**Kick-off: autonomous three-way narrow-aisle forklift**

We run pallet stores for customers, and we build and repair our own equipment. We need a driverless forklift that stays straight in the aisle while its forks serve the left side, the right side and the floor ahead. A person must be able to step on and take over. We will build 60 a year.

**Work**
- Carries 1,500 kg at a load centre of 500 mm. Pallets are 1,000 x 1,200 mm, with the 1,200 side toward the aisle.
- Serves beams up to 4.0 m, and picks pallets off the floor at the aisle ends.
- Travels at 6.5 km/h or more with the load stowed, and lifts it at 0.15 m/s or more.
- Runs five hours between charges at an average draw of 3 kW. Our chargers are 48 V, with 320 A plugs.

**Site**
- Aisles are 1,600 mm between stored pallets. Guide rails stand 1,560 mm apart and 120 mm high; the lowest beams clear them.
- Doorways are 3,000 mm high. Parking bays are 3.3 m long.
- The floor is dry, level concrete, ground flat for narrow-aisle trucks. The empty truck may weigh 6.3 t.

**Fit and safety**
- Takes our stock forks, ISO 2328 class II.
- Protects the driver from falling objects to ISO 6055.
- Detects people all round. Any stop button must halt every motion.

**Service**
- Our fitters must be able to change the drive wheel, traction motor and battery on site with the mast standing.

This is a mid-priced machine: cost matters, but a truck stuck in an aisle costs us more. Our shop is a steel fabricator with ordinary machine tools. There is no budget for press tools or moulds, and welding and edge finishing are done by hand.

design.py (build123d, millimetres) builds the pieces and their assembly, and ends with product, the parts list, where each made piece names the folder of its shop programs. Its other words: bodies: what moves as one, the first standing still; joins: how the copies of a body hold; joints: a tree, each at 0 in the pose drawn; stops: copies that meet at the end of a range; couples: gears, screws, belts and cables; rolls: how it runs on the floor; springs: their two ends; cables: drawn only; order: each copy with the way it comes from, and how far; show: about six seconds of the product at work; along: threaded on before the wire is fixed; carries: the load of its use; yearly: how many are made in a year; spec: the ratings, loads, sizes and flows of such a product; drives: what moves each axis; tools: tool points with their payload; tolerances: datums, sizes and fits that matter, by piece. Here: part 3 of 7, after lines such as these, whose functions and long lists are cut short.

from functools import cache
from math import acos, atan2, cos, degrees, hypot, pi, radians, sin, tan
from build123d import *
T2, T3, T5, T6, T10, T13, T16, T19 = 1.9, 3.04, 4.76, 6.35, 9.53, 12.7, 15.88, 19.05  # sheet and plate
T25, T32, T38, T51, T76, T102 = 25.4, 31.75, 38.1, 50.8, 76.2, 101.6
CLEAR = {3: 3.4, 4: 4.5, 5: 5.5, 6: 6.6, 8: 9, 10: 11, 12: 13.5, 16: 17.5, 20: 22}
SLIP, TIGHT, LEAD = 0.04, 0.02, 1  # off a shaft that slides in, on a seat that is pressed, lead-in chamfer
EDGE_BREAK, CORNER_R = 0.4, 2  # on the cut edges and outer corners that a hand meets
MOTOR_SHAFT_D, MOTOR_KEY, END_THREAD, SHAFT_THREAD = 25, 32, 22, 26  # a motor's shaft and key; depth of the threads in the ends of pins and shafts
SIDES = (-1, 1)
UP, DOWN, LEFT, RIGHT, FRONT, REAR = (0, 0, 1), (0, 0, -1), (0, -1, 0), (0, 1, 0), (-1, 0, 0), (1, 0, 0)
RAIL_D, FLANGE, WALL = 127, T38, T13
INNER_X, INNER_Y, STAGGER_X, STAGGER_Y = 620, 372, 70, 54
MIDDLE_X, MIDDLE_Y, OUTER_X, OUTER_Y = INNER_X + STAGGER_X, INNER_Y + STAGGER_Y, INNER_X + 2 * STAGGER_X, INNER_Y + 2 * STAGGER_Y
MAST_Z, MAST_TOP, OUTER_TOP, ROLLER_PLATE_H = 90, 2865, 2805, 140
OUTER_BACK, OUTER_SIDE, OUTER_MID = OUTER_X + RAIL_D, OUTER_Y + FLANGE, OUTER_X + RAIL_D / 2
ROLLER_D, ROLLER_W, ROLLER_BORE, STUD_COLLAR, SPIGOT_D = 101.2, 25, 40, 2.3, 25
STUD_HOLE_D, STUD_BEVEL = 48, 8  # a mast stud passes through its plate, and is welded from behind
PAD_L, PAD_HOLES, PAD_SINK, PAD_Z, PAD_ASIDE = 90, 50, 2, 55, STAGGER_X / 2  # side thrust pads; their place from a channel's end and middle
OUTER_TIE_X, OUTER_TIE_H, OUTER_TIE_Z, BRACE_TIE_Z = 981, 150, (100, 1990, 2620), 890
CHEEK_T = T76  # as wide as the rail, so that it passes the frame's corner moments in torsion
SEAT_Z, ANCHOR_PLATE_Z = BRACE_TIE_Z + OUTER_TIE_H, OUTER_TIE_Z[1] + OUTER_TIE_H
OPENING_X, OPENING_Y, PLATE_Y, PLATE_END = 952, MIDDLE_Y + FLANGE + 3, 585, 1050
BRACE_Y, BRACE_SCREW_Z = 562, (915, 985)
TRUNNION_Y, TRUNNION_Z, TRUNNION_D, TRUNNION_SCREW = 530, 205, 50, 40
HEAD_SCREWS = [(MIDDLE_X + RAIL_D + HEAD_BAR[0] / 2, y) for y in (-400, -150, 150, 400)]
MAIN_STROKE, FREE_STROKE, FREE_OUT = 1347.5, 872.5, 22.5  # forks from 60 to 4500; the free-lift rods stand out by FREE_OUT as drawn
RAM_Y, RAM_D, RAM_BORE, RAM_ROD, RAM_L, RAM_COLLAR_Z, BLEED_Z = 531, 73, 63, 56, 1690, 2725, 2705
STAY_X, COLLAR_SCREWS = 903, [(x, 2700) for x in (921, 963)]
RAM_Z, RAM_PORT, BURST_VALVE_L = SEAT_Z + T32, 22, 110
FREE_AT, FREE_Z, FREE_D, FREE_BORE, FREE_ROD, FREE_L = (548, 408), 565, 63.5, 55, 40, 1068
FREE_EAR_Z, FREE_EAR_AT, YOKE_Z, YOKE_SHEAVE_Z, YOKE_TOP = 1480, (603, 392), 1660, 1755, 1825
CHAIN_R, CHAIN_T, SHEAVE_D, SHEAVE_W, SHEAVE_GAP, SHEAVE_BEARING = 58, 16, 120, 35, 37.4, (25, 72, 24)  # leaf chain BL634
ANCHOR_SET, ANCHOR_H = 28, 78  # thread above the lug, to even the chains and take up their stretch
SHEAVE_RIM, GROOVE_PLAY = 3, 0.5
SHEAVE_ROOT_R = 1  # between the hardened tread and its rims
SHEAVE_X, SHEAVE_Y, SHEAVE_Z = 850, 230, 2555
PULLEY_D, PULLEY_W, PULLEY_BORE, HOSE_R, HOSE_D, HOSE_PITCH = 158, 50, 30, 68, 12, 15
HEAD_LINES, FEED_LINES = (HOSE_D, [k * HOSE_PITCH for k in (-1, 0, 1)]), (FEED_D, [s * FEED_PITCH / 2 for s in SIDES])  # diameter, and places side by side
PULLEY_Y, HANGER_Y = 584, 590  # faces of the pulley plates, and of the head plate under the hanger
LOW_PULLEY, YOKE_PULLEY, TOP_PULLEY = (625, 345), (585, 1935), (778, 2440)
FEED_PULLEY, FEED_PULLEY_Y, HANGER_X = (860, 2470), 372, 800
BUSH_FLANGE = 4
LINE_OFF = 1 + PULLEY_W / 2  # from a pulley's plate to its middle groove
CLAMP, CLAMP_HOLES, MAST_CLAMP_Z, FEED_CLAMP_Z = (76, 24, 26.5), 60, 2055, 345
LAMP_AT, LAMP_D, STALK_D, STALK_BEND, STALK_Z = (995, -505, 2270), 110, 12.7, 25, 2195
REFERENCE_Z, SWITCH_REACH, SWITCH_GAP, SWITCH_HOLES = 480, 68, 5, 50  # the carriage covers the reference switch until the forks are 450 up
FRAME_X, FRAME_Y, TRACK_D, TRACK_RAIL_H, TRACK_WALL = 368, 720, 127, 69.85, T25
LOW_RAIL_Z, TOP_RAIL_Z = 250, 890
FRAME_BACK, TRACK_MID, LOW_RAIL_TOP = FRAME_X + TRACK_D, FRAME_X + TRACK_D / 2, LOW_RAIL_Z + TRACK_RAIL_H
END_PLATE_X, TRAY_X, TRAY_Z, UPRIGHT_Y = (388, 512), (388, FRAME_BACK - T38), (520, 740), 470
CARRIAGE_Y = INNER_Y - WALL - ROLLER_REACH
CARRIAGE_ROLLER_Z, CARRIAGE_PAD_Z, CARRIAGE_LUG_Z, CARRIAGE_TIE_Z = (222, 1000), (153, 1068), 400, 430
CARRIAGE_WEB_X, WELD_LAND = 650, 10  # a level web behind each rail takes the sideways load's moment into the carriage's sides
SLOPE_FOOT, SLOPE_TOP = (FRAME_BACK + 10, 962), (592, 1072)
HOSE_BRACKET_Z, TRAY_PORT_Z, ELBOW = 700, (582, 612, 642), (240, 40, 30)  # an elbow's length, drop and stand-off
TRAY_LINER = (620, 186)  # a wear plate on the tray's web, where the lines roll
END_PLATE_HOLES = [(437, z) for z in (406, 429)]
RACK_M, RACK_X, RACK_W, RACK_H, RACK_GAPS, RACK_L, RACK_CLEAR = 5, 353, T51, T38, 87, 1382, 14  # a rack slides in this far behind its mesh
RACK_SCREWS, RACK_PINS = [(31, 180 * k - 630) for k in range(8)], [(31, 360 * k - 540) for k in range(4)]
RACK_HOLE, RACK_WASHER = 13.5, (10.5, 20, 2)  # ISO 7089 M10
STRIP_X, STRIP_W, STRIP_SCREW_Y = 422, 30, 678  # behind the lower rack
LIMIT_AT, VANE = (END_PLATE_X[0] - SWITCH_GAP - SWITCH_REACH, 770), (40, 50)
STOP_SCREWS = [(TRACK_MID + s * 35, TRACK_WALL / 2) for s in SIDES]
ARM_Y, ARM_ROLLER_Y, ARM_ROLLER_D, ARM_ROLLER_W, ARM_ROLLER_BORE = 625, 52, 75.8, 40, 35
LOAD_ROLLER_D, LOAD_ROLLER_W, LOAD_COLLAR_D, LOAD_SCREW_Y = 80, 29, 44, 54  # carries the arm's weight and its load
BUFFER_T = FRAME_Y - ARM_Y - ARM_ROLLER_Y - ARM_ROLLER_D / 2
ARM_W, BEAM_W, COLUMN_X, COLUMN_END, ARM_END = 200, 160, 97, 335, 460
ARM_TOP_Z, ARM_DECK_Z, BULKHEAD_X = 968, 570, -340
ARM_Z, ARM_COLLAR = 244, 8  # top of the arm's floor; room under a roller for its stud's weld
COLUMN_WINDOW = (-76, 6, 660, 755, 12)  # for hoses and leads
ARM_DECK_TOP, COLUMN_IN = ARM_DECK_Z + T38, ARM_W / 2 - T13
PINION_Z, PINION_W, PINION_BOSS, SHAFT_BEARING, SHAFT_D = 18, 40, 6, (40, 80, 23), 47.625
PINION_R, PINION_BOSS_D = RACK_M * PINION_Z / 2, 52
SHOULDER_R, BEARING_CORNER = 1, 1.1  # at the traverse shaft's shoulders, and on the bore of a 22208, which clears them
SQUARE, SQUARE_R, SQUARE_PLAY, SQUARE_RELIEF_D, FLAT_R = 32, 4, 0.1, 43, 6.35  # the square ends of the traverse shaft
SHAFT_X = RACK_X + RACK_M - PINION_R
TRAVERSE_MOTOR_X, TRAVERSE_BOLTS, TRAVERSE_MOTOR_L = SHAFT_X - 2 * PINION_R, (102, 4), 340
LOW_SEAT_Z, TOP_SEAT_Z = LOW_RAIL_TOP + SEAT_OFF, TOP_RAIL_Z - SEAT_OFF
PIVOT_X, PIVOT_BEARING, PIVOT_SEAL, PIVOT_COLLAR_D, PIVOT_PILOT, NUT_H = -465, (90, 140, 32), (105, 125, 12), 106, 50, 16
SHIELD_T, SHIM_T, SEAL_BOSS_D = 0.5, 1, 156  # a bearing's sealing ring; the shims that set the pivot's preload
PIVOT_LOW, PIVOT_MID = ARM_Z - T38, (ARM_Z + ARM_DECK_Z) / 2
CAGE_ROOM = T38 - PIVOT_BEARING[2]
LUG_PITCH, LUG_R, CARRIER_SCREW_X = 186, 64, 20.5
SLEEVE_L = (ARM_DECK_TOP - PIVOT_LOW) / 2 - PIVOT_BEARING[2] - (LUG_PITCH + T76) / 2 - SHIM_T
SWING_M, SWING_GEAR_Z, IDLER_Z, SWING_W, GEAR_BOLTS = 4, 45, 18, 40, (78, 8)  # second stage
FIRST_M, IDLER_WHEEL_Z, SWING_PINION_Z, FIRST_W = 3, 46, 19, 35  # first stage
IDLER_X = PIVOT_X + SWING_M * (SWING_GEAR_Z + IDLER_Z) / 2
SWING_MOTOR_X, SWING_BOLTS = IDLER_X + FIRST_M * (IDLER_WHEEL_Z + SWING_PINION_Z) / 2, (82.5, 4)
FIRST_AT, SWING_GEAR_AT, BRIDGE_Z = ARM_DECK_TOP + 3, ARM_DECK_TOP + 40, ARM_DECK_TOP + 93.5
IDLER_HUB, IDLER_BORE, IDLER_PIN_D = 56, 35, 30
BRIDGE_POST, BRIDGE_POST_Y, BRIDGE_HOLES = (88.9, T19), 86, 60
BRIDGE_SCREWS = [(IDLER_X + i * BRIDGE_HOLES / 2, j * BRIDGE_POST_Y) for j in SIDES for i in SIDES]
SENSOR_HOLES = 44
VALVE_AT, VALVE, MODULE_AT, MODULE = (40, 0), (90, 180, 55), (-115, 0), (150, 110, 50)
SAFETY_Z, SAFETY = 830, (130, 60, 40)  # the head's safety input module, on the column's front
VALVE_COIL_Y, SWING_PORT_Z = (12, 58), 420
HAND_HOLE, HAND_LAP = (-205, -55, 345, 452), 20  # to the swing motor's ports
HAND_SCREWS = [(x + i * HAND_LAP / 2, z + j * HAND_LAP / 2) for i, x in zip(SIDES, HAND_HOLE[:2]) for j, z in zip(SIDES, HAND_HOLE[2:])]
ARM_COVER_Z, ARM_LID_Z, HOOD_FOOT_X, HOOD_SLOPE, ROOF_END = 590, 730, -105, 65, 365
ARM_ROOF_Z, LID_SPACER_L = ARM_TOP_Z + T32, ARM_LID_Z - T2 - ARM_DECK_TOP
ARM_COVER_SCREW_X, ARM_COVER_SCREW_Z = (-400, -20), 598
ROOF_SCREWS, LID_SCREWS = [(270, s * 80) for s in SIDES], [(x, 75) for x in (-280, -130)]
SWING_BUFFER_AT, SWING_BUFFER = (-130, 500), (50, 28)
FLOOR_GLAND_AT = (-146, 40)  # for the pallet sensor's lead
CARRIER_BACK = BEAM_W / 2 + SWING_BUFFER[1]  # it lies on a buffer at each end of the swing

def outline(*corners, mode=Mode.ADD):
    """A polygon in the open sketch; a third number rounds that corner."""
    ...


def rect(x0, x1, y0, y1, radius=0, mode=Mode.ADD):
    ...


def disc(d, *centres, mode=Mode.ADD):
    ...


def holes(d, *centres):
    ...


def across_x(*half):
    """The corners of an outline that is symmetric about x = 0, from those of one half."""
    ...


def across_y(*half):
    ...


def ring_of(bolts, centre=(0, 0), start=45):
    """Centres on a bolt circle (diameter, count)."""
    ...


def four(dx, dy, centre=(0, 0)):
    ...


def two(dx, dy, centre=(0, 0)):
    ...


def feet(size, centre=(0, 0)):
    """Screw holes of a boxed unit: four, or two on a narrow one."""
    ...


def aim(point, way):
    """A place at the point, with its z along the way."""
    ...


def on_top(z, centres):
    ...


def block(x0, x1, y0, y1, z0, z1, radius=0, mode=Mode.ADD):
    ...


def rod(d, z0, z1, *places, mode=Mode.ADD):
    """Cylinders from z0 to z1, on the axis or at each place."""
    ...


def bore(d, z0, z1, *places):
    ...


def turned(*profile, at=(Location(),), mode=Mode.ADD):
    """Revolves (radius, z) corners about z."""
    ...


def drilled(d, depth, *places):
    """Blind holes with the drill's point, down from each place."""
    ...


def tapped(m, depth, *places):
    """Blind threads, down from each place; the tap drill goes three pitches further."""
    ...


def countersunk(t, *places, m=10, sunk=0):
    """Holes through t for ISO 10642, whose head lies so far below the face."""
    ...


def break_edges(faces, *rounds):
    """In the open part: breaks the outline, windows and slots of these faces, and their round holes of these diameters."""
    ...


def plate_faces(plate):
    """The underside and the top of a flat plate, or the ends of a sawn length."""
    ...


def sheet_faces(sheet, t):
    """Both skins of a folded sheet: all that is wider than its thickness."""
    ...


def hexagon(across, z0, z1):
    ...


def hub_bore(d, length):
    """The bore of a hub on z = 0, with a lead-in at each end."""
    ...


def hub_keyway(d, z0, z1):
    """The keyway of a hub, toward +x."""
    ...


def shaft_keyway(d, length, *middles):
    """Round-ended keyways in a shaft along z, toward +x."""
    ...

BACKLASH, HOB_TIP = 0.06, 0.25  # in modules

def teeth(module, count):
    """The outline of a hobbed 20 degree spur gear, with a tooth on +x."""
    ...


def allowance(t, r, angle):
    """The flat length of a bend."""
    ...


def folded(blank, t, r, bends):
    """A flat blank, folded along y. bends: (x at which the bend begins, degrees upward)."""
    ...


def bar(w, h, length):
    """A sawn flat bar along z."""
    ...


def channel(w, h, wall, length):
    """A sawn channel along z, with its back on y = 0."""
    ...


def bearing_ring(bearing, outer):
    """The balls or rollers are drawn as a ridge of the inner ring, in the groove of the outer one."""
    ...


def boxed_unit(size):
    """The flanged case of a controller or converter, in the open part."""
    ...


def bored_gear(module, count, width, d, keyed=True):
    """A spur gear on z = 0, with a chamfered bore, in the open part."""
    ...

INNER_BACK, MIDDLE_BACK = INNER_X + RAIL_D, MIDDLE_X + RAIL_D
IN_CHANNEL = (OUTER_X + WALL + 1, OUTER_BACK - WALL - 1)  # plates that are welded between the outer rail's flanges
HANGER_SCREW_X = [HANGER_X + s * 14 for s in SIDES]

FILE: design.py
def make_head_plate():
    """Both main rams push on it; the inner section rises through its bay."""
    y = INNER_Y + FLANGE + 4
    with BuildPart() as plate:
        with BuildSketch():
            outline(*across_y((INNER_BACK + T19 + 14, y, 10), (MIDDLE_X, y), (MIDDLE_X, OPENING_Y, 8), (HANGER_X - 30, HANGER_Y),
                              (HANGER_X + 30, HANGER_Y), (OUTER_BACK - 5, RAM_Y, 25)))
            holes(CLEAR[16], *HEAD_SCREWS, *two(0, 2 * RAM_Y, (OUTER_MID, 0)))
        extrude(amount=T38)
        break_edges(plate_faces(plate))
        tapped(10, 22, *[aim((x, -HANGER_Y, T25 / 2), LEFT) for x in HANGER_SCREW_X])
    return plate.part


def make_pulley_hanger():
    x, z = TOP_PULLEY
    with BuildPart() as hanger:
        with BuildSketch():
            outline((x - 20, z - 22, 15), (x + 20, z - 22, 15), (HANGER_X + 20, MAST_TOP - 30), (HANGER_X + 30, MAST_TOP - 8), (HANGER_X + 30, MAST_TOP + T25, 4),
                    (HANGER_X - 30, MAST_TOP + T25, 4), (HANGER_X - 30, MAST_TOP - 8), (HANGER_X - 20, MAST_TOP - 30))
            holes(12, TOP_PULLEY)
            holes(CLEAR[10], *[(at, MAST_TOP + T25 / 2) for at in HANGER_SCREW_X])
        extrude(amount=T13)
        break_edges(plate_faces(hanger))
    return hanger.part


def make_outer_top_plate():
    with BuildPart() as plate:
        with BuildSketch():
            outline(*across_y((OPENING_X, OPENING_Y, 15), (OUTER_X, OPENING_Y), (OUTER_X, PLATE_Y, 25), (PLATE_END, PLATE_Y, 40)))
            holes(RAM_D + 3, *two(0, 2 * RAM_Y, (OUTER_MID, 0)))
        extrude(amount=T25)
        break_edges(plate_faces(plate), RAM_D + 3)
    return plate.part


def make_tie_cheek():
    """Bevelled and welded all round, to both channels of the rail and to the tie."""
    with BuildPart() as cheek:
        with BuildSketch():
            rect(OUTER_BACK, OUTER_TIE_X, 0, OUTER_TIE_H)
        extrude(amount=CHEEK_T)
        break_edges(plate_faces(cheek))
    return cheek.part


def make_top_tie_cheek():
    """Tapped in both faces, so that one piece serves left and right."""
    with BuildPart() as cheek:
        add(make_tie_cheek())
        tapped(10, 20, *[aim((x, z - OUTER_TIE_Z[2], face), way) for x, z in COLLAR_SCREWS for face, way in ((0, DOWN), (CHEEK_T, UP))])
    return cheek.part


def make_outer_tie():
    with BuildPart() as tie:
        with BuildSketch():
            rect(-OUTER_SIDE, OUTER_SIDE, 0, OUTER_TIE_H)
        extrude(amount=T19)
        break_edges(plate_faces(tie))
    return tie.part


def make_brace_cheek():
    with BuildPart() as cheek:
        with BuildSketch():
            rect(OUTER_X + 2, OUTER_TIE_X, BRACE_TIE_Z - 15, SEAT_Z)
        extrude(amount=T19)
        break_edges(plate_faces(cheek))
    return cheek.part


def make_brace_tie():
    with BuildPart() as tie:
        with BuildSketch():
            rect(-PLATE_Y, PLATE_Y, BRACE_TIE_Z, SEAT_Z)
            holes(CLEAR[16], *[(s * BRACE_Y, z) for s in SIDES for z in BRACE_SCREW_Z])
        extrude(amount=T19)
        break_edges(plate_faces(tie))
    return tie.part


def make_ram_seat():
    x0, x1, y = *IN_CHANNEL, OUTER_Y + WALL
    with BuildPart() as seat:
        with BuildSketch():
            outline((x0, y), (x1, y), (x1, OUTER_SIDE), (OUTER_BACK, OUTER_SIDE), (OUTER_BACK, PLATE_Y), (OUTER_X, PLATE_Y, 8), (OUTER_X, OUTER_SIDE), (x0, OUTER_SIDE))
            holes(SPIGOT_D, (OUTER_MID, RAM_Y))
        extrude(amount=T32)
    return seat.part


def make_seat_plate():
    with BuildPart() as plate:
        with BuildSketch():
            outline(*across_y((OPENING_X, OPENING_Y, 15), (OUTER_BACK, OPENING_Y), (OUTER_BACK, PLATE_Y), (PLATE_END, PLATE_Y, 8)))
        extrude(amount=T32)
        break_edges(plate_faces(plate))
    return plate.part


def make_ram_collar():
    x0, x1, y = *IN_CHANNEL, OUTER_Y + WALL
    with BuildPart() as collar:
        with BuildSketch():
            outline((x0, y), (x1, y), (x1, OUTER_SIDE + T10), (OUTER_TIE_X, OUTER_SIDE + T10), (OUTER_TIE_X, OUTER_SIDE + 28, 8),
                    (x1 - 20, RAM_Y + 52, 35), (x0, RAM_Y + 52, 35))
            holes(RAM_D + 2.5, (OUTER_MID, RAM_Y))
            rect(OUTER_MID - 25, OUTER_MID + 25, y, RAM_Y, mode=Mode.SUBTRACT)
        extrude(amount=T13)
    return collar.part


def make_collar_stay():
    with BuildPart() as stay:
        with BuildSketch():
            rect(STAY_X, OUTER_TIE_X, COLLAR_SCREWS[0][1] - 18, RAM_COLLAR_Z + T13, 4)
            holes(CLEAR[10], *COLLAR_SCREWS)
        extrude(amount=T10)
    return stay.part


TOP_LINE_Y, LOW_LINE_Y, FEED_LINE_Y = -(HANGER_Y + T13 + LINE_OFF), -(PULLEY_Y + LINE_OFF), FEED_PULLEY_Y - LINE_OFF
MAST_CLAMPS = [aim((TOP_PULLEY[0] + HOSE_R + CLAMP[2] / 2, TOP_LINE_Y, MAST_CLAMP_Z), FRONT),
               aim((FEED_PULLEY[0] + HOSE_R + CLAMP[2] / 2, FEED_LINE_Y, ANCHOR_PLATE_Z + T32 / 2), FRONT)]


def make_anchor_plate():
    """Holds the fixed ends of both main chains, and of the free-lift hoses."""
    front = MAST_CLAMPS[1].position.X
    with BuildPart() as plate:
        with BuildSketch():
            rect(front, OUTER_TIE_X + T19, -OUTER_SIDE, OUTER_SIDE)
            for y in (-SHEAVE_Y, SHEAVE_Y):
                outline((front, y - 48), (front, y + 48), (SHEAVE_X + CHAIN_R - 22, y + 25, 8), (SHEAVE_X + CHAIN_R - 22, y - 25, 8))
                holes(CLEAR[16], (SHEAVE_X + CHAIN_R, y))
        extrude(amount=T32)
        break_edges(plate_faces(plate))
        tapped(6, 14, *[aim((front, FEED_LINE_Y + s * CLAMP_HOLES / 2, T32 / 2), FRONT) for s in SIDES])
    return plate.part


def make_clamp_bracket():
    x, reach = MAST_CLAMPS[0].position.X, CLAMP[0] / 2 + 2
    with BuildPart() as bracket:
        with BuildSketch():
            outline((OUTER_BACK + 5, -OUTER_SIDE), (OUTER_BACK + 5, TOP_LINE_Y + reach + 15), (x, TOP_LINE_Y + reach), (x, TOP_LINE_Y - reach),
                    (x + 30, TOP_LINE_Y - reach, 8), (OUTER_BACK + 45, -OUTER_SIDE))
        extrude(amount=T19)
        tapped(6, 14, *[aim((x, TOP_LINE_Y + s * CLAMP_HOLES / 2, T19 / 2), FRONT) for s in SIDES])
    return bracket.part


def make_trunnion_block():
    with BuildPart() as foot:
        with BuildSketch():
            rect(*IN_CHANNEL, TRUNNION_Z - 65, TRUNNION_Z + 75)
            holes(TRUNNION_D, (OUTER_MID, TRUNNION_Z))
        extrude(amount=T32)
    return foot.part


def make_lamp_stalk():
    """z = 0 lies on its level leg."""
    with BuildPart() as stalk:
        with BuildLine(Plane.XZ) as path:
            FilletPolyline((0, 0), (LAMP_AT[0] - OUTER_BACK, 0), (LAMP_AT[0] - OUTER_BACK, LAMP_AT[2] + 12 - STALK_Z), radius=STALK_BEND)
        with BuildSketch(Plane.YZ):
            Circle(STALK_D / 2)
        sweep(path=path.wire())
    return stalk.part


def make_work_lamp():
    """z = 0 lies 8 above the underside of its foot."""
    r = LAMP_D / 2
    with BuildPart() as lamp:
        turned((0, -42), (0.55 * r, -40), (0.9 * r, -15), (r, 8), (r, 24), (r - 7, 24), (r - 7, 20), (0, 20), at=[aim((0, 0, r + 6), FRONT)])
        for y in (-12, 0, 12):  # cooling ribs
            block(0, 38, y - 2, y + 2, r, 2 * r - 4)
        rod(28, -8, 16)
        bore(STALK_D, -8, 12)
    return lamp.part


def make_lamp_lens():
    with BuildPart() as lens:
        turned((0, 20), (LAMP_D / 2 - 7, 20), (LAMP_D / 2 - 7, 23), (0, 25))
    return lens.part

def ram_barrel(d, inside, rod_d, length, stroke):
    """In the open part: a barrel on z = 0, with a spigot below and a stop for the piston."""
    stop = 80 + stroke
    turned((0, -15), (SPIGOT_D / 2 - 0.2, -15), (SPIGOT_D / 2 - 0.2, 0), (d / 2, 0), (d / 2, length - 6), (d / 2 - 4, length), (rod_d / 2 + 0.05, length),
           (rod_d / 2 + 0.05, stop), (inside / 2, stop), (inside / 2, 30), (0, 30))


def ram_rod(inside, rod_d, length, thread, out=0):
    with BuildPart() as piston:
        turned((0, 30 + out), (inside / 2 - 0.05, 30 + out), (inside / 2 - 0.05, 80 + out), (rod_d / 2, 80 + out), (rod_d / 2, length), (0, length))
        bore(thread, length - 30, length)
    return piston.part


def make_main_ram():
    with BuildPart() as barrel:
        ram_barrel(RAM_D, RAM_BORE, RAM_ROD, RAM_L, MAIN_STROKE)
        bore(14, 18, RAM_D / 2, aim((0, 0, RAM_PORT), REAR))
        bore(8, RAM_D / 2 - 7, RAM_D / 2, aim((0, 0, BLEED_Z - RAM_Z), FRONT))
    return barrel.part


def make_burst_valve():
    """Its neck brings the hexagon out behind the rail's flange."""
    with BuildPart() as valve:
        rod(14, -12, 0)
        rod(18, 0, BURST_VALVE_L)
        hexagon(22, 35, 57)
        hexagon(22, BURST_VALVE_L - 20, BURST_VALVE_L)
    return valve.part


def make_bleed_screw():
    with BuildPart() as screw:
        rod(8, -6, 0)
        hexagon(13, 0, 6)
        rod(7, 6, 14)
    return screw.part


def make_free_lift_ram():
    """Drawn for the right side: its collar holds the chain anchor outboard, and is screwed to the mast behind."""
    z, ear = FREE_EAR_Z - FREE_Z, (FREE_EAR_AT[0] - FREE_AT[0], FREE_EAR_AT[1] - FREE_AT[1])
    with BuildPart() as barrel:
        with BuildSketch(Plane.XY.offset(z)):
            outline((-34, -34, 25), (ear[0] + 14, -34, 5), (ear[0] + 14, 2, 5), (24, CHAIN_R + 22, 12), (-24, CHAIN_R + 22, 12), (-34, 20))
            holes(CLEAR[16], (0, CHAIN_R))
            holes(CLEAR[12], ear)
            holes(FREE_D - 1, (0, 0))
        extrude(amount=T32)
        ram_barrel(FREE_D, FREE_BORE, FREE_ROD, FREE_L, FREE_STROKE)
        rod(20, FREE_D / 2 - 2, FREE_D / 2 + 14, aim((0, 0, 20), RIGHT))  # port with its hose-burst valve
    return barrel.part


YOKE_W = SHEAVE_GAP + 2 * T19


def make_yoke_base():
    with BuildPart() as base:
        with BuildSketch():
            Rectangle(YOKE_W, 72)
        extrude(amount=T25)
        countersunk(T25, Pos(0, 0, T25))
    return base.part


def make_yoke_cheek():
    with BuildPart() as cheek:
        with BuildSketch():
            outline(*across_x((36, YOKE_Z + T25), (64, YOKE_SHEAVE_Z - 15, 40), (64, YOKE_SHEAVE_Z + 35, 40), (32, YOKE_TOP)))
            holes(SHEAVE_BEARING[0], (0, YOKE_SHEAVE_Z))
        extrude(amount=T19)
    return cheek.part


def make_yoke_cap():
    with BuildPart() as cap:
        with BuildSketch():
            rect(-YOKE_W / 2, YOKE_W / 2, -32, 32, 3)
            holes(24, (0, 0))
        extrude(amount=T13)
    return cap.part


def make_yoke_pulley_arm():
    """The left yoke's cap, which reaches out to the hose pulley."""
    with BuildPart() as cap:
        with BuildSketch():
            rect(-YOKE_W / 2, YOKE_W / 2, FREE_AT[1] - PULLEY_Y, 32, 3)
            holes(24, (0, 0))
        extrude(amount=T13)
    return cap.part


def make_yoke_pulley_plate():
    (x, z), x0, z0 = YOKE_PULLEY, FREE_AT[0] - YOKE_W / 2 + 4, YOKE_TOP + T13
    with BuildPart() as plate:
        with BuildSketch():
            outline((x0, z0), (x0 + YOKE_W - 8, z0), (x + 38, z - 2, 22), (x + 2, z + 38, 22), (x0, z0 + 25))
            holes(12, YOKE_PULLEY)
        extrude(amount=T19)
    return plate.part


def make_sheave():
    half, rim, tread, seat = SHEAVE_W / 2, SHEAVE_W / 2 - SHEAVE_RIM, CHAIN_R - CHAIN_T / 2, (SHEAVE_BEARING[1] - TIGHT) / 2
    with BuildPart() as sheave:
        turned((seat - 4, -half), (SHEAVE_D / 2, -half), (SHEAVE_D / 2, -rim), (tread, -rim), (tread, rim), (SHEAVE_D / 2, rim), (SHEAVE_D / 2, half),
               (seat + LEAD, half), (seat, half - LEAD), (seat, -SHEAVE_BEARING[2] / 2), (seat - 4, -SHEAVE_BEARING[2] / 2))
        fillet([edge for edge in sheave.edges().filter_by(GeomType.CIRCLE) if abs(edge.radius - tread) < 0.01], SHEAVE_ROOT_R)
    return sheave.part


def make_sheave_pin():
    """z = 0 lies under its head."""
    r, length = (SHEAVE_BEARING[0] - SLIP) / 2, YOKE_W + 0.3
    with BuildPart() as pin:
        turned((0, 5), (15, 5), (16, 4), (16, 0), (r, 0), (r, LEAD - length), (r - LEAD, -length), (0, -length))
        tapped(10, END_THREAD, aim((0, 0, -length), DOWN))
    return pin.part


def make_chain_anchor():
    """z = 0 lies on the lug; the chain is pinned in its clevis."""
    with BuildPart() as anchor:
        block(-10, 10, -13, 13, ANCHOR_SET, ANCHOR_H, 2)
        rod(16, -60, ANCHOR_SET)
        block(-10, 10, -6, 6, ANCHOR_H - 22, ANCHOR_H, mode=Mode.SUBTRACT)
        rod(8, -13, 13, aim((0, 0, ANCHOR_H - 10), RIGHT))
    return anchor.part


def grooved_pulley(d, lines):
    """A groove for each line; z = 0 lies on the side toward its plate."""
    r, floor, half = PULLEY_D / 2, HOSE_R - d / 2, (d + GROOVE_PLAY) / 2
    with BuildPart() as pulley:
        turned((PULLEY_BORE / 2 + 0.15, 0), (r - 1, 0), (r, 1), (r, PULLEY_W - 1), (r - 1, PULLEY_W), (PULLEY_BORE / 2 + 0.15, PULLEY_W))
        turned(*across_y((floor, half), (r, half)), at=[Pos(0, 0, PULLEY_W / 2 + off) for off in lines], mode=Mode.SUBTRACT)
    return pulley.part


def make_hose_pulley():
    return grooved_pulley(*HEAD_LINES)


def make_feed_pulley():
    return grooved_pulley(*FEED_LINES)


BUSH_L = PULLEY_W + 1.5


def make_pulley_bush():
    r = PULLEY_BORE / 2
    with BuildPart() as bush:
        turned((CLEAR[12] / 2, 0), (r - LEAD, 0), (r, LEAD), (r, BUSH_L), (r + 4, BUSH_L), (r + 4, BUSH_L + BUSH_FLANGE), (CLEAR[12] / 2, BUSH_L + BUSH_FLANGE))
    return bush.part


def line_clamp(d, lines):
    """For lines along y; z = 0 lies on its plate."""
    length, width, height = CLAMP
    with BuildPart() as clamp:
        block(-length / 2, length / 2, -width / 2, width / 2, 0, height, 3)
        bore(d + 0.2, -width / 2, width / 2, *[aim((off, 0, height / 2), RIGHT) for off in lines])
        bore(CLEAR[6], 0, height, *two(CLAMP_HOLES, 0))
    return clamp.part


def make_hose_elbow():
    """A bulkhead fitting with its bent tube, union and ferrule; z = 0 lies on the tray's back."""
    length, drop, off = ELBOW
    with BuildPart() as elbow:
        with BuildLine() as path:
            FilletPolyline((0, 0, 8), (0, 0, off), (60, drop, off), (length - 110, drop, off), radius=18)
        with BuildSketch(Plane.XY.offset(8)):
            Circle(HOSE_D / 2)
        sweep(path=path.wire())
        hexagon(22, 0, 8)
        rod(16, -22, 0)
        with BuildSketch(Plane((length - 110, drop, off), z_dir=REAR), Plane((length - 82, drop, off), z_dir=REAR)):
            RegularPolygon(10, 6, major_radius=False)
        extrude(amount=20)
        turned((0, -110), (7.5, -110), (7.5, -58), (9.5, -56), (9.5, 0), (0, 0), at=[aim((length, drop, off), REAR)])
    return elbow.part


# ================================================================ carriage and traverse frame
def rack_rail():
    with BuildPart() as rail:
        add(channel(TRACK_D, TRACK_RAIL_H, TRACK_WALL, 2 * FRAME_Y))
        on_back = lambda centres: [aim((RACK_X + x - TRACK_MID, 0, FRAME_Y + y), LEFT) for x, y in centres]
        tapped(10, 22, *on_back(RACK_SCREWS))
        drilled(12, 24, *on_back(RACK_PINS))
    return rail.part


def make_bottom_rail():
    with BuildPart() as rail:
        add(rack_rail())
        bore(10, 0, TRACK_WALL, *[aim((STRIP_X - TRACK_MID, 0, FRAME_Y + s * STRIP_SCREW_Y), RIGHT) for s in SIDES])
    return rail.part


def make_top_rail():
    with BuildPart() as rail:
        add(rack_rail())
        tapped(10, 22, *[aim((x - TRACK_MID, y, z), way) for x, y in STOP_SCREWS for z, way in ((0, DOWN), (2 * FRAME_Y, UP))])
    return rail.part


def make_track_strip():
    """The hard track on the bottom rail, on which the arm and its load roll."""
    with BuildPart() as strip:
        with BuildSketch():
            Rectangle(STRIP_W, RACK_L + 10)
        extrude(amount=T38)
        break_edges(plate_faces(strip))
        countersunk(T38, *on_top(T38, two(0, 2 * STRIP_SCREW_Y)))
    return strip.part


def end_plate_outline():
    (x0, x1), (z0, z1) = END_PLATE_X, TRAY_Z
    outline((x0, LOW_RAIL_TOP), (x1, LOW_RAIL_TOP), (x1, TOP_RAIL_Z), (x0, TOP_RAIL_Z), (x0, z1), (TRAY_X[1], z1, 8), (TRAY_X[1], z0, 8), (x0, z0))
    holes(8, *END_PLATE_HOLES)


def make_left_end_plate():
    with BuildPart() as plate:
        with BuildSketch():
            end_plate_outline()
        extrude(amount=T19)
        break_edges(plate_faces(plate))
    return plate.part


def make_right_end_plate():  # the racks and the track strip slide in through its notches
    with BuildPart() as plate:
        with BuildSketch():
            end_plate_outline()
            for x, z in ((STRIP_X + STRIP_W / 2, LOW_RAIL_TOP), (RACK_X + RACK_W + RACK_CLEAR, TOP_RAIL_Z - RACK_H - 3)):
                rect(FRAME_X, x + 3, z, z + RACK_H + 3, mode=Mode.SUBTRACT)
        extrude(amount=T19)
        break_edges(plate_faces(plate))
    return plate.part


def make_limit_switch():
    """A barrel switch in its clamp block; it looks along x."""
    with BuildPart() as switch:
        block(-20, 20, -33, 33, 0, 20, 3)
        rod(18, 20, SWITCH_REACH, aim((0, 0, 10), REAR))
        bore(CLEAR[5], 0, 20, *two(0, SWITCH_HOLES))
    return switch.part


def make_switch_vane():
    with BuildPart() as vane:
        with BuildSketch():
            Rectangle(*VANE)
        extrude(amount=T6)
    return vane.part


def make_upright():
    return bar(T38, 63.5, TOP_RAIL_Z - LOW_RAIL_TOP)


TRAY_PORTS = [(LOW_LINE_Y + k * HOSE_PITCH, TRAY_PORT_Z[k]) for k in (0, 1, -1)]  # two hoses and the mast cable


def blank_tray():
    """Drawn from the lower flange's edge."""
    flange, web, bend = TRAY_X[1] - TRAY_X[0] - 2 * T6 - 2, TRAY_Z[1] - TRAY_Z[0] - 4 * T6 - 4, allowance(T6, T6 + 2, 90)
    with BuildSketch() as blank:
        rect(0, 2 * flange + 2 * bend + web, -FRAME_Y, FRAME_Y, CORNER_R)
        holes(CLEAR[16], *[(flange + bend + z - TRAY_Z[0] - 2 * T6 - 2, y) for y, z in TRAY_PORTS])
    return blank.sketch, T6, T6 + 2, [(flange, 90), (flange + bend + web, 90)]


def make_tray():
    with BuildPart() as tray:
        add(folded(*blank_tray()))
        break_edges(sheet_faces(tray, T6))
    return tray.part


def make_tray_liner():
    with BuildPart() as liner:
        with BuildSketch():
            Rectangle(*TRAY_LINER)
        extrude(amount=T3)
        break_edges(plate_faces(liner))
    return liner.part


CARRIAGE_CLAMP = aim((YOKE_PULLEY[0] - HOSE_R - CLAMP[2] / 2, LOW_LINE_Y, HOSE_BRACKET_Z + T19 / 2), REAR)


def make_hose_bracket():
    x = CARRIAGE_CLAMP.position.X
    with BuildPart() as bracket:
        with BuildSketch():
            rect(TRAY_X[1], x, LOW_LINE_Y - 42, LOW_LINE_Y + 42)
        extrude(amount=T19)
        tapped(6, 14, *[aim((x, LOW_LINE_Y + s * CLAMP_HOLES / 2, T19 / 2), REAR) for s in SIDES])
    return bracket.part


def make_carriage_side():
    x, low, high = INNER_X + RAIL_D / 2, CARRIAGE_PAD_Z[0] - 16, CARRIAGE_PAD_Z[1] + 16
    with BuildPart() as side:
        with BuildSketch():
            outline((FRAME_BACK, LOW_RAIL_Z), (SLOPE_TOP[0], LOW_RAIL_Z, 20), (x - 48, low, 8), (x + 48, low, 8), (x + 48, high, 8), (x - 48, high, 8),
                    SLOPE_TOP, SLOPE_FOOT, (FRAME_BACK, SLOPE_FOOT[1] - 8))
            holes(STUD_HOLE_D, *[(x, z) for z in CARRIAGE_ROLLER_Z])
            holes(6, *[at for z in CARRIAGE_PAD_Z for at in two(PAD_HOLES, 0, (x, z))])
        extrude(amount=T32)
        break_edges(plate_faces(side))
    return side.part


def make_carriage_tie():
    y = CARRIAGE_Y - T32
    with BuildPart() as tie:
        with BuildSketch():
            rect(-y, y, CARRIAGE_TIE_Z, 840)
        extrude(amount=T19)
        break_edges(plate_faces(tie))
    return tie.part


def make_carriage_web():
    y = CARRIAGE_Y - T32
    with BuildPart() as web:
        with BuildSketch():
            rect(FRAME_BACK, CARRIAGE_WEB_X, -y, y)
        extrude(amount=T13)
        break_edges(plate_faces(web))
    return web.part


SLOPE_L, SLOPE = hypot(SLOPE_TOP[0] - SLOPE_FOOT[0], SLOPE_TOP[1] - SLOPE_FOOT[1]), degrees(atan2(SLOPE_TOP[1] - SLOPE_FOOT[1], SLOPE_TOP[0] - SLOPE_FOOT[0]))


def make_slope_plate():
    y = CARRIAGE_Y - 12
    with BuildPart() as plate:
        with BuildSketch():
            outline((0, -y), (SLOPE_L, 15 - y, 15), (SLOPE_L, y - 15, 15), (0, y))
        extrude(amount=T13)
        break_edges(plate_faces(plate))
    return plate.part


def make_carriage_chain_lug():
    x, y = FREE_AT[0], FREE_AT[1] - CHAIN_R
    with BuildPart() as lug:
        with BuildSketch():
            outline((x - 45, CARRIAGE_Y), (x + 45, CARRIAGE_Y), (x + 25, y + 18, 8), (x - 25, y + 18, 8))
            holes(CLEAR[16], (x, y))
        extrude(amount=T32)
    return lug.part


def make_rack():
    """Along y, with its teeth toward -x; z = 0 lies on its rail."""
    step, slope = pi * RACK_M, tan(radians(20))
    half = step / 4 + BACKLASH * RACK_M / 2
    with BuildPart() as rack:
        with BuildSketch():
            rect(0, RACK_W, -RACK_L / 2, RACK_L / 2)
            with GridLocations(1, step, 1, RACK_GAPS):
                outline(*across_y((0, half + RACK_M * slope), (2.25 * RACK_M, half - 1.25 * RACK_M * slope, HOB_TIP * RACK_M)), mode=Mode.SUBTRACT)
            holes(12, *RACK_PINS)
            holes(RACK_HOLE, *RACK_SCREWS)
        extrude(amount=RACK_H)
    return rack.part


def make_end_stop():
    """Closes the end of the top rail."""
    with BuildPart() as stop:
        with BuildSketch():
            rect(FRAME_X + 2, FRAME_BACK - 2, -2, TRACK_RAIL_H - 12, 4)
            holes(CLEAR[10], *STOP_SCREWS)
        extrude(amount=T10)
    return stop.part


def make_stop_pad():
    with BuildPart() as pad:
        with BuildSketch():
            rect(TRACK_MID - 30, TRACK_MID + 30, TRACK_WALL + 4, TRACK_RAIL_H - 14, 4)
        extrude(amount=BUFFER_T)
    return pad.part


# ================================================================ arm
ARM_STUDS = two(0, 2 * ARM_ROLLER_Y, (TRACK_MID, 0))
PIVOT_SEAT_D, SHAFT_SEAT_D = PIVOT_BEARING[1] - 2 * TIGHT, SHAFT_BEARING[1] - TIGHT  # N7
FLOATING_SEAT_D = SHAFT_BEARING[1] + TIGHT  # G7


def pivot_seat(face, way):
    """The seat of a pivot bearing, with room for its cage behind, in a plate of the arm."""
    r, depth = PIVOT_SEAT_D / 2, PIVOT_BEARING[2]
    turned((0, 0), (r + LEAD, 0), (r, -LEAD), (r, -depth), (PIVOT_SEAL[1] / 2, -depth), (PIVOT_SEAL[1] / 2, -T38), (0, -T38),
           at=[aim((PIVOT_X, 0, face), way)], mode=Mode.SUBTRACT)


def make_arm_floor():
    r, motor_hole, pinion_hole = BEAM_W / 2 + 10, 124, 2 * PINION_R + 16
    with BuildPart() as floor:
        with BuildSketch():
            outline(*across_y((PIVOT_X, r), (COLUMN_X - 10, r), (COLUMN_X, ARM_W / 2), (ARM_END, ARM_W / 2, 10)))
            disc(2 * r, (PIVOT_X, 0))
            holes(motor_hole, (SWING_MOTOR_X, 0))
            holes(12, FLOOR_GLAND_AT)
            holes(pinion_hole, (SHAFT_X, 0))
            holes(SPIGOT_D, *ARM_STUDS)
        extrude(amount=T38)
        break_edges(plate_faces(floor), motor_hole, pinion_hole)
        pivot_seat(0, DOWN)
    return floor.part


def make_arm_deck():
    r = ARM_W / 2 - T2
    with BuildPart() as deck:
        with BuildSketch():
            rect(PIVOT_X, COLUMN_X, -r, r)
            disc(2 * r, (PIVOT_X, 0))
            holes(SPIGOT_D, (IDLER_X, 0))
            holes(50, (SWING_MOTOR_X, 0))
            holes(22, *DECK_PORTS)
        extrude(amount=T38)
        break_edges(plate_faces(deck))
        pivot_seat(T38, UP)
        tapped(10, 22, *on_top(T38, BRIDGE_SCREWS))
        tapped(6, 13, *on_top(T38, feet(VALVE, VALVE_AT) + feet(MODULE, MODULE_AT) + LID_SCREWS))
        countersunk(T38, *on_top(T38, ring_of(SWING_BOLTS, (SWING_MOTOR_X, 0))))
        tapped(6, 12, *[aim((x, s * r, ARM_COVER_SCREW_Z - ARM_DECK_Z), (0, s, 0)) for x in ARM_COVER_SCREW_X for s in SIDES])
    return deck.part


DECK_PORTS = [(-24, y) for y in (-18, 18, 54)]  # for the swing motor's hoses and the pallet sensor's lead


def make_seal_boss():
    """Welded inside the arm; it holds a seal clear of the bearing's cage."""
    with BuildPart() as boss:
        with BuildSketch():
            Circle(SEAL_BOSS_D / 2)
            holes(PIVOT_SEAL[1], (0, 0))
        extrude(amount=T13)
    return boss.part


def beam_side_outline():
    rect(BULKHEAD_X, COLUMN_X, ARM_Z, ARM_DECK_Z)
    holes(8, SWING_BUFFER_AT)


def make_beam_side():
    with BuildPart() as side:
        with BuildSketch():
            beam_side_outline()
        extrude(amount=T13)
        break_edges(plate_faces(side))
    return side.part


def make_right_beam_side():
    with BuildPart() as side:
        with BuildSketch():
            beam_side_outline()
            rect(*HAND_HOLE, HAND_LAP, mode=Mode.SUBTRACT)
            holes(6, *HAND_SCREWS)
        extrude(amount=T13)
        break_edges(plate_faces(side))
    return side.part


def make_beam_cover():
    x0, x1, z0, z1 = HAND_HOLE
    with BuildPart() as cover:
        with BuildSketch():
            rect(x0 - HAND_LAP, x1 + HAND_LAP, z0 - HAND_LAP, z1 + HAND_LAP, 8)
            holes(CLEAR[6], *HAND_SCREWS)
        extrude(amount=T3)
    return cover.part


def make_beam_bulkhead():
    y = BEAM_W / 2 - T13
    with BuildPart() as bulkhead:
        with BuildSketch():
            rect(-y, y, ARM_Z, ARM_DECK_Z)
        extrude(amount=T13)
        break_edges(plate_faces(bulkhead))
    return bulkhead.part


def make_column_front():
    """Ties the column's sides and both bearing plates together, for the load's sideways moment."""
    with BuildPart() as front:
        with BuildSketch():
            rect(-COLUMN_IN, COLUMN_IN, ARM_Z, ARM_TOP_Z)
            rect(*COLUMN_WINDOW, mode=Mode.SUBTRACT)
            holes(6, *feet(SAFETY, (0, SAFETY_Z)))
        extrude(amount=T13)
        break_edges(plate_faces(front))
    return front.part


def make_column_side():
    with BuildPart() as side:
        with BuildSketch():
            rect(COLUMN_X, COLUMN_END, ARM_Z, ARM_TOP_Z)
            holes(5, *two(0, SWITCH_HOLES, LIMIT_AT))
        extrude(amount=T13)
        break_edges(plate_faces(side))
    return side.part


def make_column_top():
    with BuildPart() as top:
        with BuildSketch():
            outline(*across_y((SHAFT_X - 20, 60, 12), (COLUMN_X, 60, CORNER_R), (COLUMN_X, ARM_W / 2, CORNER_R), (ARM_END, ARM_W / 2, 10)))
            holes(SHAFT_BEARING[1] + 10, (SHAFT_X, 0))  # the boring head's way to the upper seat
            holes(SPIGOT_D, *ARM_STUDS)
        extrude(amount=T32)
        break_edges(plate_faces(top), SPIGOT_D)
        tapped(6, 13, *on_top(T32, ROOF_SCREWS))
    return top.part


LOAD_ROLLER_X, LOAD_ROLLER_Z, LOAD_SCREW_Z = STRIP_X - LOAD_ROLLER_W / 2, LOW_RAIL_TOP + T38 + LOAD_ROLLER_D / 2, LOW_SEAT_Z + 22
LOAD_BRACKET_X, LOAD_BRACKET_Y = LOAD_ROLLER_X - ARM_COLLAR - T32, LOAD_SCREW_Y + 15


def shaft_seat(d, t, *shoulder):
    """The seat of a 22208, from the top of a bearing plate. Both seats and the rollers' stud holes are cut in the welded arm."""
    r = d / 2
    turned((0, 0), (r + LEAD, 0), (r, -LEAD), *(shoulder or [(r, -t)]), (0, -t), at=[Pos(SHAFT_X, 0, t)], mode=Mode.SUBTRACT)


def bearing_plate_outline(end):
    outline(*across_y((COLUMN_X + T13, COLUMN_IN), (COLUMN_END, COLUMN_IN), (LOAD_BRACKET_X, *end)))


def make_lower_bearing_plate():
    """Drawn upside down. Its bearing floats in a plain bore."""
    with BuildPart() as plate:
        with BuildSketch():
            bearing_plate_outline((LOAD_BRACKET_Y,))
        extrude(amount=T38)
        break_edges(plate_faces(plate))
        shaft_seat(FLOATING_SEAT_D, T38)
        tapped(16, 32, *[aim((LOAD_BRACKET_X, s * LOAD_SCREW_Y, LOW_SEAT_Z + T38 - LOAD_SCREW_Z), REAR) for s in SIDES])
    return plate.part


def make_upper_bearing_plate():
    """Its bearing is pressed against a shoulder, and locates the shaft."""
    r, depth = SHAFT_SEAT_D / 2, SHAFT_BEARING[2]
    with BuildPart() as plate:
        with BuildSketch():
            bearing_plate_outline((35, 15))
            holes(73, (TRAVERSE_MOTOR_X, 0))
        extrude(amount=T25)
        break_edges(plate_faces(plate))
        shaft_seat(SHAFT_SEAT_D, T25, (r, -depth), (r - 4, -depth), (r - 4, -T25))
        countersunk(T25, *on_top(T25, ring_of(TRAVERSE_BOLTS, (TRAVERSE_MOTOR_X, 0))))
    return plate.part


def make_load_bracket():
    """Screwed to the end of the lower bearing plate, it reaches over the rack and the heads of its screws."""
    z = LOW_RAIL_TOP + RACK_H + 13
    with BuildPart() as bracket:
        with BuildSketch():
            outline(*across_x((LOAD_BRACKET_Y, z, 6), (LOAD_BRACKET_Y, LOW_SEAT_Z + T38 + 6, 8), (25, LOAD_ROLLER_Z + 36, 15)))
            holes(SPIGOT_D, (0, LOAD_ROLLER_Z))
            holes(CLEAR[16], *two(2 * LOAD_SCREW_Y, 0, (0, LOAD_SCREW_Z)))
        extrude(amount=T32)
    return bracket.part


PINION_H = PINION_W + PINION_BOSS
SHAFT_HALF = (TOP_SEAT_Z - LOW_SEAT_Z) / 2  # from the shaft's middle to the outer face of each bearing
TRAVERSE_KEY, PINION_KEY_AT = 40, PINION_H / 2
SHAFT_END_D, JOURNAL_D, SHAFT_SHOULDER = SHAFT_BEARING[0] - TIGHT, SHAFT_BEARING[0] + TIGHT, SHAFT_HALF - SHAFT_BEARING[2]


def make_traverse_shaft():
    """It turns under its load, so each bearing slides over the square end and is pressed onto its journal."""
    r, journal, end = SHAFT_END_D / 2, JOURNAL_D / 2, SHAFT_HALF + PINION_H - 0.5
    with BuildPart() as shaft:
        turned(*across_y((0, end), (r - LEAD, end), (r, end - LEAD), (r, SHAFT_HALF), (journal, SHAFT_HALF), (journal, SHAFT_SHOULDER), (SHAFT_D / 2, SHAFT_SHOULDER)))
        corners = shaft.edges().filter_by(GeomType.CIRCLE).filter_by_position(Axis.Z, -SHAFT_SHOULDER - LEAD, SHAFT_SHOULDER + LEAD)
        fillet(corners.group_by(SortBy.RADIUS)[0], SHOULDER_R)
        with BuildSketch(Plane.XZ, Plane.YZ) as flats:
            with Locations(*four(SQUARE - SQUARE_PLAY + 2 * FLAT_R, 2 * (SHAFT_HALF + PINION_BOSS) + PINION_H)):
                SlotCenterToCenter(PINION_H, 2 * FLAT_R, rotation=90)
        for face in flats.sketch.faces():
            extrude(face, SHAFT_D, both=True, mode=Mode.SUBTRACT)
        tapped(12, SHAFT_THREAD, Pos(0, 0, end), aim((0, 0, -end), DOWN))
    return shaft.part


def make_shaft_inner_ring():
    with BuildPart() as inner:
        add(bearing_ring(SHAFT_BEARING, False))
        chamfer(inner.edges().filter_by(GeomType.CIRCLE).group_by(SortBy.RADIUS)[0], BEARING_CORNER)
    return inner.part


def rack_gear():
    """In the open part: a pinion whose boss lies on z = 0, toward the bearing."""
    extrude(teeth(RACK_M, PINION_Z).moved(Pos(0, 0, PINION_BOSS)), PINION_W, dir=UP)
    rod(PINION_BOSS_D, 0, PINION_BOSS)


def make_traverse_pinion():
    """The load's moment passes from rack to rack through its square bore."""
    with BuildPart() as pinion:
        rack_gear()
        block(-SQUARE / 2, SQUARE / 2, -SQUARE / 2, SQUARE / 2, 0, PINION_H, SQUARE_R, mode=Mode.SUBTRACT)
        bore(SQUARE_RELIEF_D, 0, PINION_BOSS)
    return pinion.part


def make_motor_pinion():
    with BuildPart() as pinion:
        rack_gear()
        hub_bore(SHAFT_BEARING[0], PINION_H)
        hub_keyway(40, 0, PINION_H)
    return pinion.part


def make_end_washer():
    with BuildPart() as washer:
        with BuildSketch():
            Circle(27)
            holes(CLEAR[12], (0, 0))
        extrude(amount=T6)
    return washer.part


def make_traverse_motor():
    """z = 0 lies on its flange."""
    length = TRAVERSE_MOTOR_L
    with BuildPart() as motor:
        turned((25.05, 6), (34.9, 6), (34.9, 0), (60, 0), (60, -125), (55, -125), (55, 45 - length), (42, 45 - length),
               (42, -length), (0, -length), (0, -60), (25.05, -60))
        block(-75, -50, -26, 26, -165, -125, 4)  # sockets
        bore(10, -24, 0, *ring_of(TRAVERSE_BOLTS))
    return motor.part


def make_traverse_motor_shaft():
    with BuildPart() as shaft:
        rod(50, -59.9, T25)
        rod(SHAFT_BEARING[0] - TIGHT, T25, T25 + PINION_H - 0.5)
        shaft_keyway(40, TRAVERSE_KEY, T25 + PINION_KEY_AT)
        bore(12, T25 + PINION_H - 26.5, T25 + PINION_H)
    return shaft.part


PIVOT_END, PIVOT_RELIEF, PIVOT_KEY, PIVOT_COLLAR_Z = PIVOT_LOW - NUT_H - 4, (PIVOT_LOW + 2, PIVOT_LOW + 7), 63, ARM_DECK_TOP + SHIELD_T
GEAR_PINS = ring_of(GEAR_BOLTS, start=22.5)[::4]
GEAR_SCREWS = [at for at in ring_of(GEAR_BOLTS, start=22.5) if at not in GEAR_PINS]


def make_pivot_shaft():
    r, collar, pilot, top = (PIVOT_BEARING[0] - SLIP) / 2, PIVOT_COLLAR_D / 2, (PIVOT_PILOT - SLIP) / 2, SWING_GEAR_AT + SWING_W
    with BuildPart() as shaft:
        turned((0, PIVOT_END), (r - 1.5, PIVOT_END), (r, PIVOT_END + 1.5), (r, PIVOT_RELIEF[0]),
               *[(r - 1.6, z) for z in PIVOT_RELIEF], (r, PIVOT_RELIEF[1]),  # M90 x 2 and its relief
               (r, PIVOT_COLLAR_Z), (collar, PIVOT_COLLAR_Z), (collar, SWING_GEAR_AT), (pilot, SWING_GEAR_AT), (pilot, top - LEAD), (pilot - LEAD, top), (0, top))
        shaft_keyway(90, PIVOT_KEY, PIVOT_MID + LUG_PITCH / 2)
        tapped(12, 24, *[Rot(0, 0, 90) * place for place in on_top(SWING_GEAR_AT, GEAR_SCREWS)])  # the keyway stands a quarter turn from the gear's first tooth
        drilled(10, 24, *[Rot(0, 0, 90) * place for place in on_top(SWING_GEAR_AT, GEAR_PINS)])
        drilled(10, 14, Pos(0, 0, top))
    return shaft.part


def taper_ring(cup):
    """The cone or the cup of a 32018; z = 0 lies on the cone's wide face."""
    d, outside, width = PIVOT_BEARING
    with BuildPart() as piece:
        if cup:
            turned((66.05, 8), (outside / 2, 8), (outside / 2, width), (60.05, width))
        else:
            turned((d / 2, 0), (64, 0), (66, 8), (60, width - 0.5), (54, width - 0.5), (54, width), (d / 2, width))
    return piece.part


def make_bearing_shield():
    """Clamped on the cone's face; its rim runs on the cup's."""
    inside, outside = PIVOT_BEARING[0] / 2 + 0.05, PIVOT_BEARING[1] / 2 - 1.5
    with BuildPart() as shield:
        turned((inside, -SHIELD_T), (outside, -SHIELD_T), (outside, 7.9), (outside - SHIELD_T, 7.9), (outside - SHIELD_T, 0), (inside, 0))
    return shield.part


def make_lock_nut():
    r = (PIVOT_BEARING[0] - SLIP) / 2  # the major diameter of M90 x 2 - 6g
    with BuildPart() as lock:
        turned((r, 0), (54, 0), (60, 4), (60, NUT_H), (r, NUT_H))
        with PolarLocations(60, 4):
            Box(8, 10, 3 * NUT_H, mode=Mode.SUBTRACT)
    return lock.part


def pivot_sleeve(length, *nose):
    inside, outside = PIVOT_BEARING[0] / 2 + 0.1, PIVOT_SEAL[0] / 2
    with BuildPart() as sleeve:
        turned((inside, 0), *nose, (outside, length - LEAD), (outside - LEAD, length), (inside, length))
    return sleeve.part


def make_seal_sleeve():
    """Its nose stays inside the bearing's cage."""
    return pivot_sleeve(SLEEVE_L, (50, 0), (50, CAGE_ROOM - 2), (PIVOT_SEAL[0] / 2, CAGE_ROOM))


def make_middle_sleeve():
    return pivot_sleeve(LUG_PITCH - T76, (PIVOT_SEAL[0] / 2 - LEAD, 0), (PIVOT_SEAL[0] / 2, LEAD))


def make_pivot_lug():
    """Its flat, on +x, carries the fork carrier; the keyway lies on that thick side."""
    with BuildPart() as lug:
        with BuildSketch():
            Circle(LUG_R)
            outline((12, LUG_R - 2), (12, 2 - LUG_R), (CARRIER_BACK, -46), (CARRIER_BACK, 46))
        extrude(amount=T76)
        break_edges(plate_faces(lug))
        hub_bore(PIVOT_BEARING[0], T76)
        hub_keyway(90, 0, T76)
        tapped(20, 33, *[aim((CARRIER_BACK, s * CARRIER_SCREW_X, T76 / 2), REAR) for s in SIDES])
    return lug.part


def make_swing_gear():
    with BuildPart() as gear:
        bored_gear(SWING_M, SWING_GEAR_Z, SWING_W, PIVOT_PILOT, keyed=False)
        bore(CLEAR[12], 0, SWING_W, *GEAR_SCREWS)
        bore(10, 0, SWING_W, *GEAR_PINS)
    return gear.part


IDLER_HUB_L = SWING_GEAR_AT - FIRST_AT
IDLER_L, IDLER_PLAY = IDLER_HUB_L + SWING_W, 0.8


def make_idler_pinion():
    with BuildPart() as idler:
        extrude(teeth(SWING_M, IDLER_Z).moved(Pos(0, 0, IDLER_HUB_L)), SWING_W, dir=UP)
        turned((0, 0), (IDLER_HUB / 2 - LEAD, 0), ((IDLER_HUB + TIGHT) / 2, LEAD), ((IDLER_HUB + TIGHT) / 2, IDLER_HUB_L), (0, IDLER_HUB_L))
        hub_bore(IDLER_BORE, IDLER_L)
        shaft_keyway(IDLER_HUB, MOTOR_KEY, FIRST_W / 2)
    return idler.part


def make_idler_wheel():
    with BuildPart() as wheel:
        bored_gear(FIRST_M, IDLER_WHEEL_Z, FIRST_W, IDLER_HUB)
    return wheel.part


IDLER_PIN_L, IDLER_FOOT_D, IDLER_HEAD_D, BRIDGE_TOP = BRIDGE_Z - ARM_DECK_TOP - 0.3, SPIGOT_D + 0.05, SPIGOT_D - SLIP, BRIDGE_Z + T10

def make_idler_pin():
    """z = 0 lies on the deck, into which it is pressed; the gear bridge carries its top."""
    r, foot, head, top = (IDLER_PIN_D - 0.06) / 2, IDLER_FOOT_D / 2, IDLER_HEAD_D / 2, BRIDGE_TOP - ARM_DECK_TOP
    with BuildPart() as piece:
        turned((0, -36), (foot - LEAD, -36), (foot, LEAD - 36), (foot, 0), (r, 0), (r, IDLER_PIN_L - LEAD), (r - LEAD, IDLER_PIN_L), (head, IDLER_PIN_L),
               (head, top - LEAD), (head - LEAD, top), (0, top))
    return piece.part


def make_thrust_ring():
    with BuildPart() as thrust:
        turned((IDLER_PIN_D / 2 + 0.1, 0), (34, 0), (34, FIRST_AT - ARM_DECK_TOP), (IDLER_PIN_D / 2 + 0.1, FIRST_AT - ARM_DECK_TOP))
    return thrust.part


def make_idler_spacer():
    length = BRIDGE_Z - FIRST_AT - IDLER_L - IDLER_PLAY
    with BuildPart() as spacer:
        turned((IDLER_PIN_D / 2 + 0.1, 0), (22, 0), (22, length), (IDLER_PIN_D / 2 + 0.1, length))
    return spacer.part


def make_swing_pinion():
    with BuildPart() as pinion:
        bored_gear(FIRST_M, SWING_PINION_Z, FIRST_W, MOTOR_SHAFT_D)
    return pinion.part


def make_swing_motor():
    """An orbit motor behind its brake; z = 0 lies on its flange, and its front bearing stands in the deck, close under the pinion."""
    port = SWING_PORT_Z - ARM_DECK_Z
    with BuildPart() as motor:
        turned((15.05, T38 - 1), (24, T38 - 1), (24, 0), (52, 0), (52, -25), (56, -25), (56, -110), (45, -110), (45, -260), (0, -260), (0, -60), (15.05, -60))
        block(30, 52, -32, 32, port - 25, port + 25, 4)  # ports
        bore(10, -20, 0, *ring_of(SWING_BOLTS))
    return motor.part


def make_swing_motor_shaft():
    z = FIRST_AT - ARM_DECK_Z
    with BuildPart() as shaft:
        rod(30, -59.9, z)
        rod(MOTOR_SHAFT_D - TIGHT, z, z + FIRST_W - 0.5)
        shaft_keyway(MOTOR_SHAFT_D, MOTOR_KEY, z + FIRST_W / 2)
        bore(10, z + FIRST_W - 22.5, z + FIRST_W)
    return shaft.part


def make_bridge_post():
    with BuildPart() as post:
        add(bar(*BRIDGE_POST, BRIDGE_Z - ARM_DECK_TOP))
        bore(CLEAR[10], 0, BRIDGE_Z - ARM_DECK_TOP, *two(BRIDGE_HOLES, 0))
    return post.part


def make_gear_bridge():
    x, y = BRIDGE_POST[0] / 2, BRIDGE_POST_Y + BRIDGE_POST[1] / 2
    with BuildPart() as bridge:
        with BuildSketch():
            outline(*across_y((PIVOT_X - 25, 34, 10), (IDLER_X - x, y, 8), (IDLER_X + x, y, 4)))
            holes(CLEAR[10], *BRIDGE_SCREWS)
            holes(SPIGOT_D, (IDLER_X, 0))
            holes(14, (PIVOT_X, 0))
            holes(4, *two(0, SENSOR_HOLES, (PIVOT_X, 0)))
        extrude(amount=T10)
    return bridge.part


def make_swing_sensor():
    with BuildPart() as sensor:
        block(-8, 8, -SENSOR_HOLES / 2 - 6, SENSOR_HOLES / 2 + 6, 0, 5, 6)
        rod(32, 0, 14)
        block(12, 30, -8, 8, 2, 14, 2)
        bore(10.1, 0, 10)
        bore(CLEAR[4], 0, 5, *two(0, SENSOR_HOLES))
    return sensor.part


def make_sensor_shaft():
    with BuildPart() as shaft:
        rod(10 - SLIP, SWING_GEAR_AT + SWING_W - 12 - BRIDGE_TOP, 9.9)
    return shaft.part


def make_swing_valve():
    with BuildPart() as valve:
        boxed_unit(VALVE)
        rod(36, VALVE[2], VALVE[2] + 60, *[(0, y) for y in VALVE_COIL_Y])  # solenoids
    return valve.part


def make_cable_gland():
    with BuildPart() as gland:
        hexagon(15, 0, 3.5)
        turned((0, -8), (6, -8), (6, 5.5), (8.35, 5.5), (8.35, 16), (6, 22), (0, 22))
        bore(6.5, -8, 22)
    return gland.part


def make_swing_buffer():
    with BuildPart() as buffer:
        rod(SWING_BUFFER[0], 0, SWING_BUFFER[1])
        rod(8, -11, 0)
    return buffer.part


def make_lid_spacer():
    with BuildPart() as spacer:
        hexagon(10, 0, LID_SPACER_L)
        rod(6, -10, 0)
        bore(6, LID_SPACER_L - 14, LID_SPACER_L)
    return spacer.part


HOOD_TOP_X = HOOD_FOOT_X + (ARM_ROOF_Z + T2 - ARM_LID_Z) / tan(radians(HOOD_SLOPE))


def blank_cover_side():
    """Both sides of the arm cover and its round nose; drawn from the rear of the left side forward."""
    side, nose = COLUMN_X - 0.5 - PIVOT_X, allowance(T2, ARM_W / 2 - T2, 180)
    half = [(side, ARM_COVER_Z), (side, ARM_ROOF_Z + T2), (HOOD_TOP_X - PIVOT_X, ARM_ROOF_Z + T2), (HOOD_FOOT_X - PIVOT_X, ARM_LID_Z)]
    with BuildSketch() as blank:
        outline(*[(-x, z) for x, z in half], *[(nose + x, z) for x, z in reversed(half)])
        holes(CLEAR[6], *[(at, ARM_COVER_SCREW_Z) for x in ARM_COVER_SCREW_X for at in (PIVOT_X - x, nose + x - PIVOT_X)])
    return blank.sketch, T2, ARM_W / 2 - T2, [(0, 180)]


def make_cover_side():
    with BuildPart() as cover:
        add(folded(*blank_cover_side()))
        break_edges(sheet_faces(cover, T2))
    return cover.part
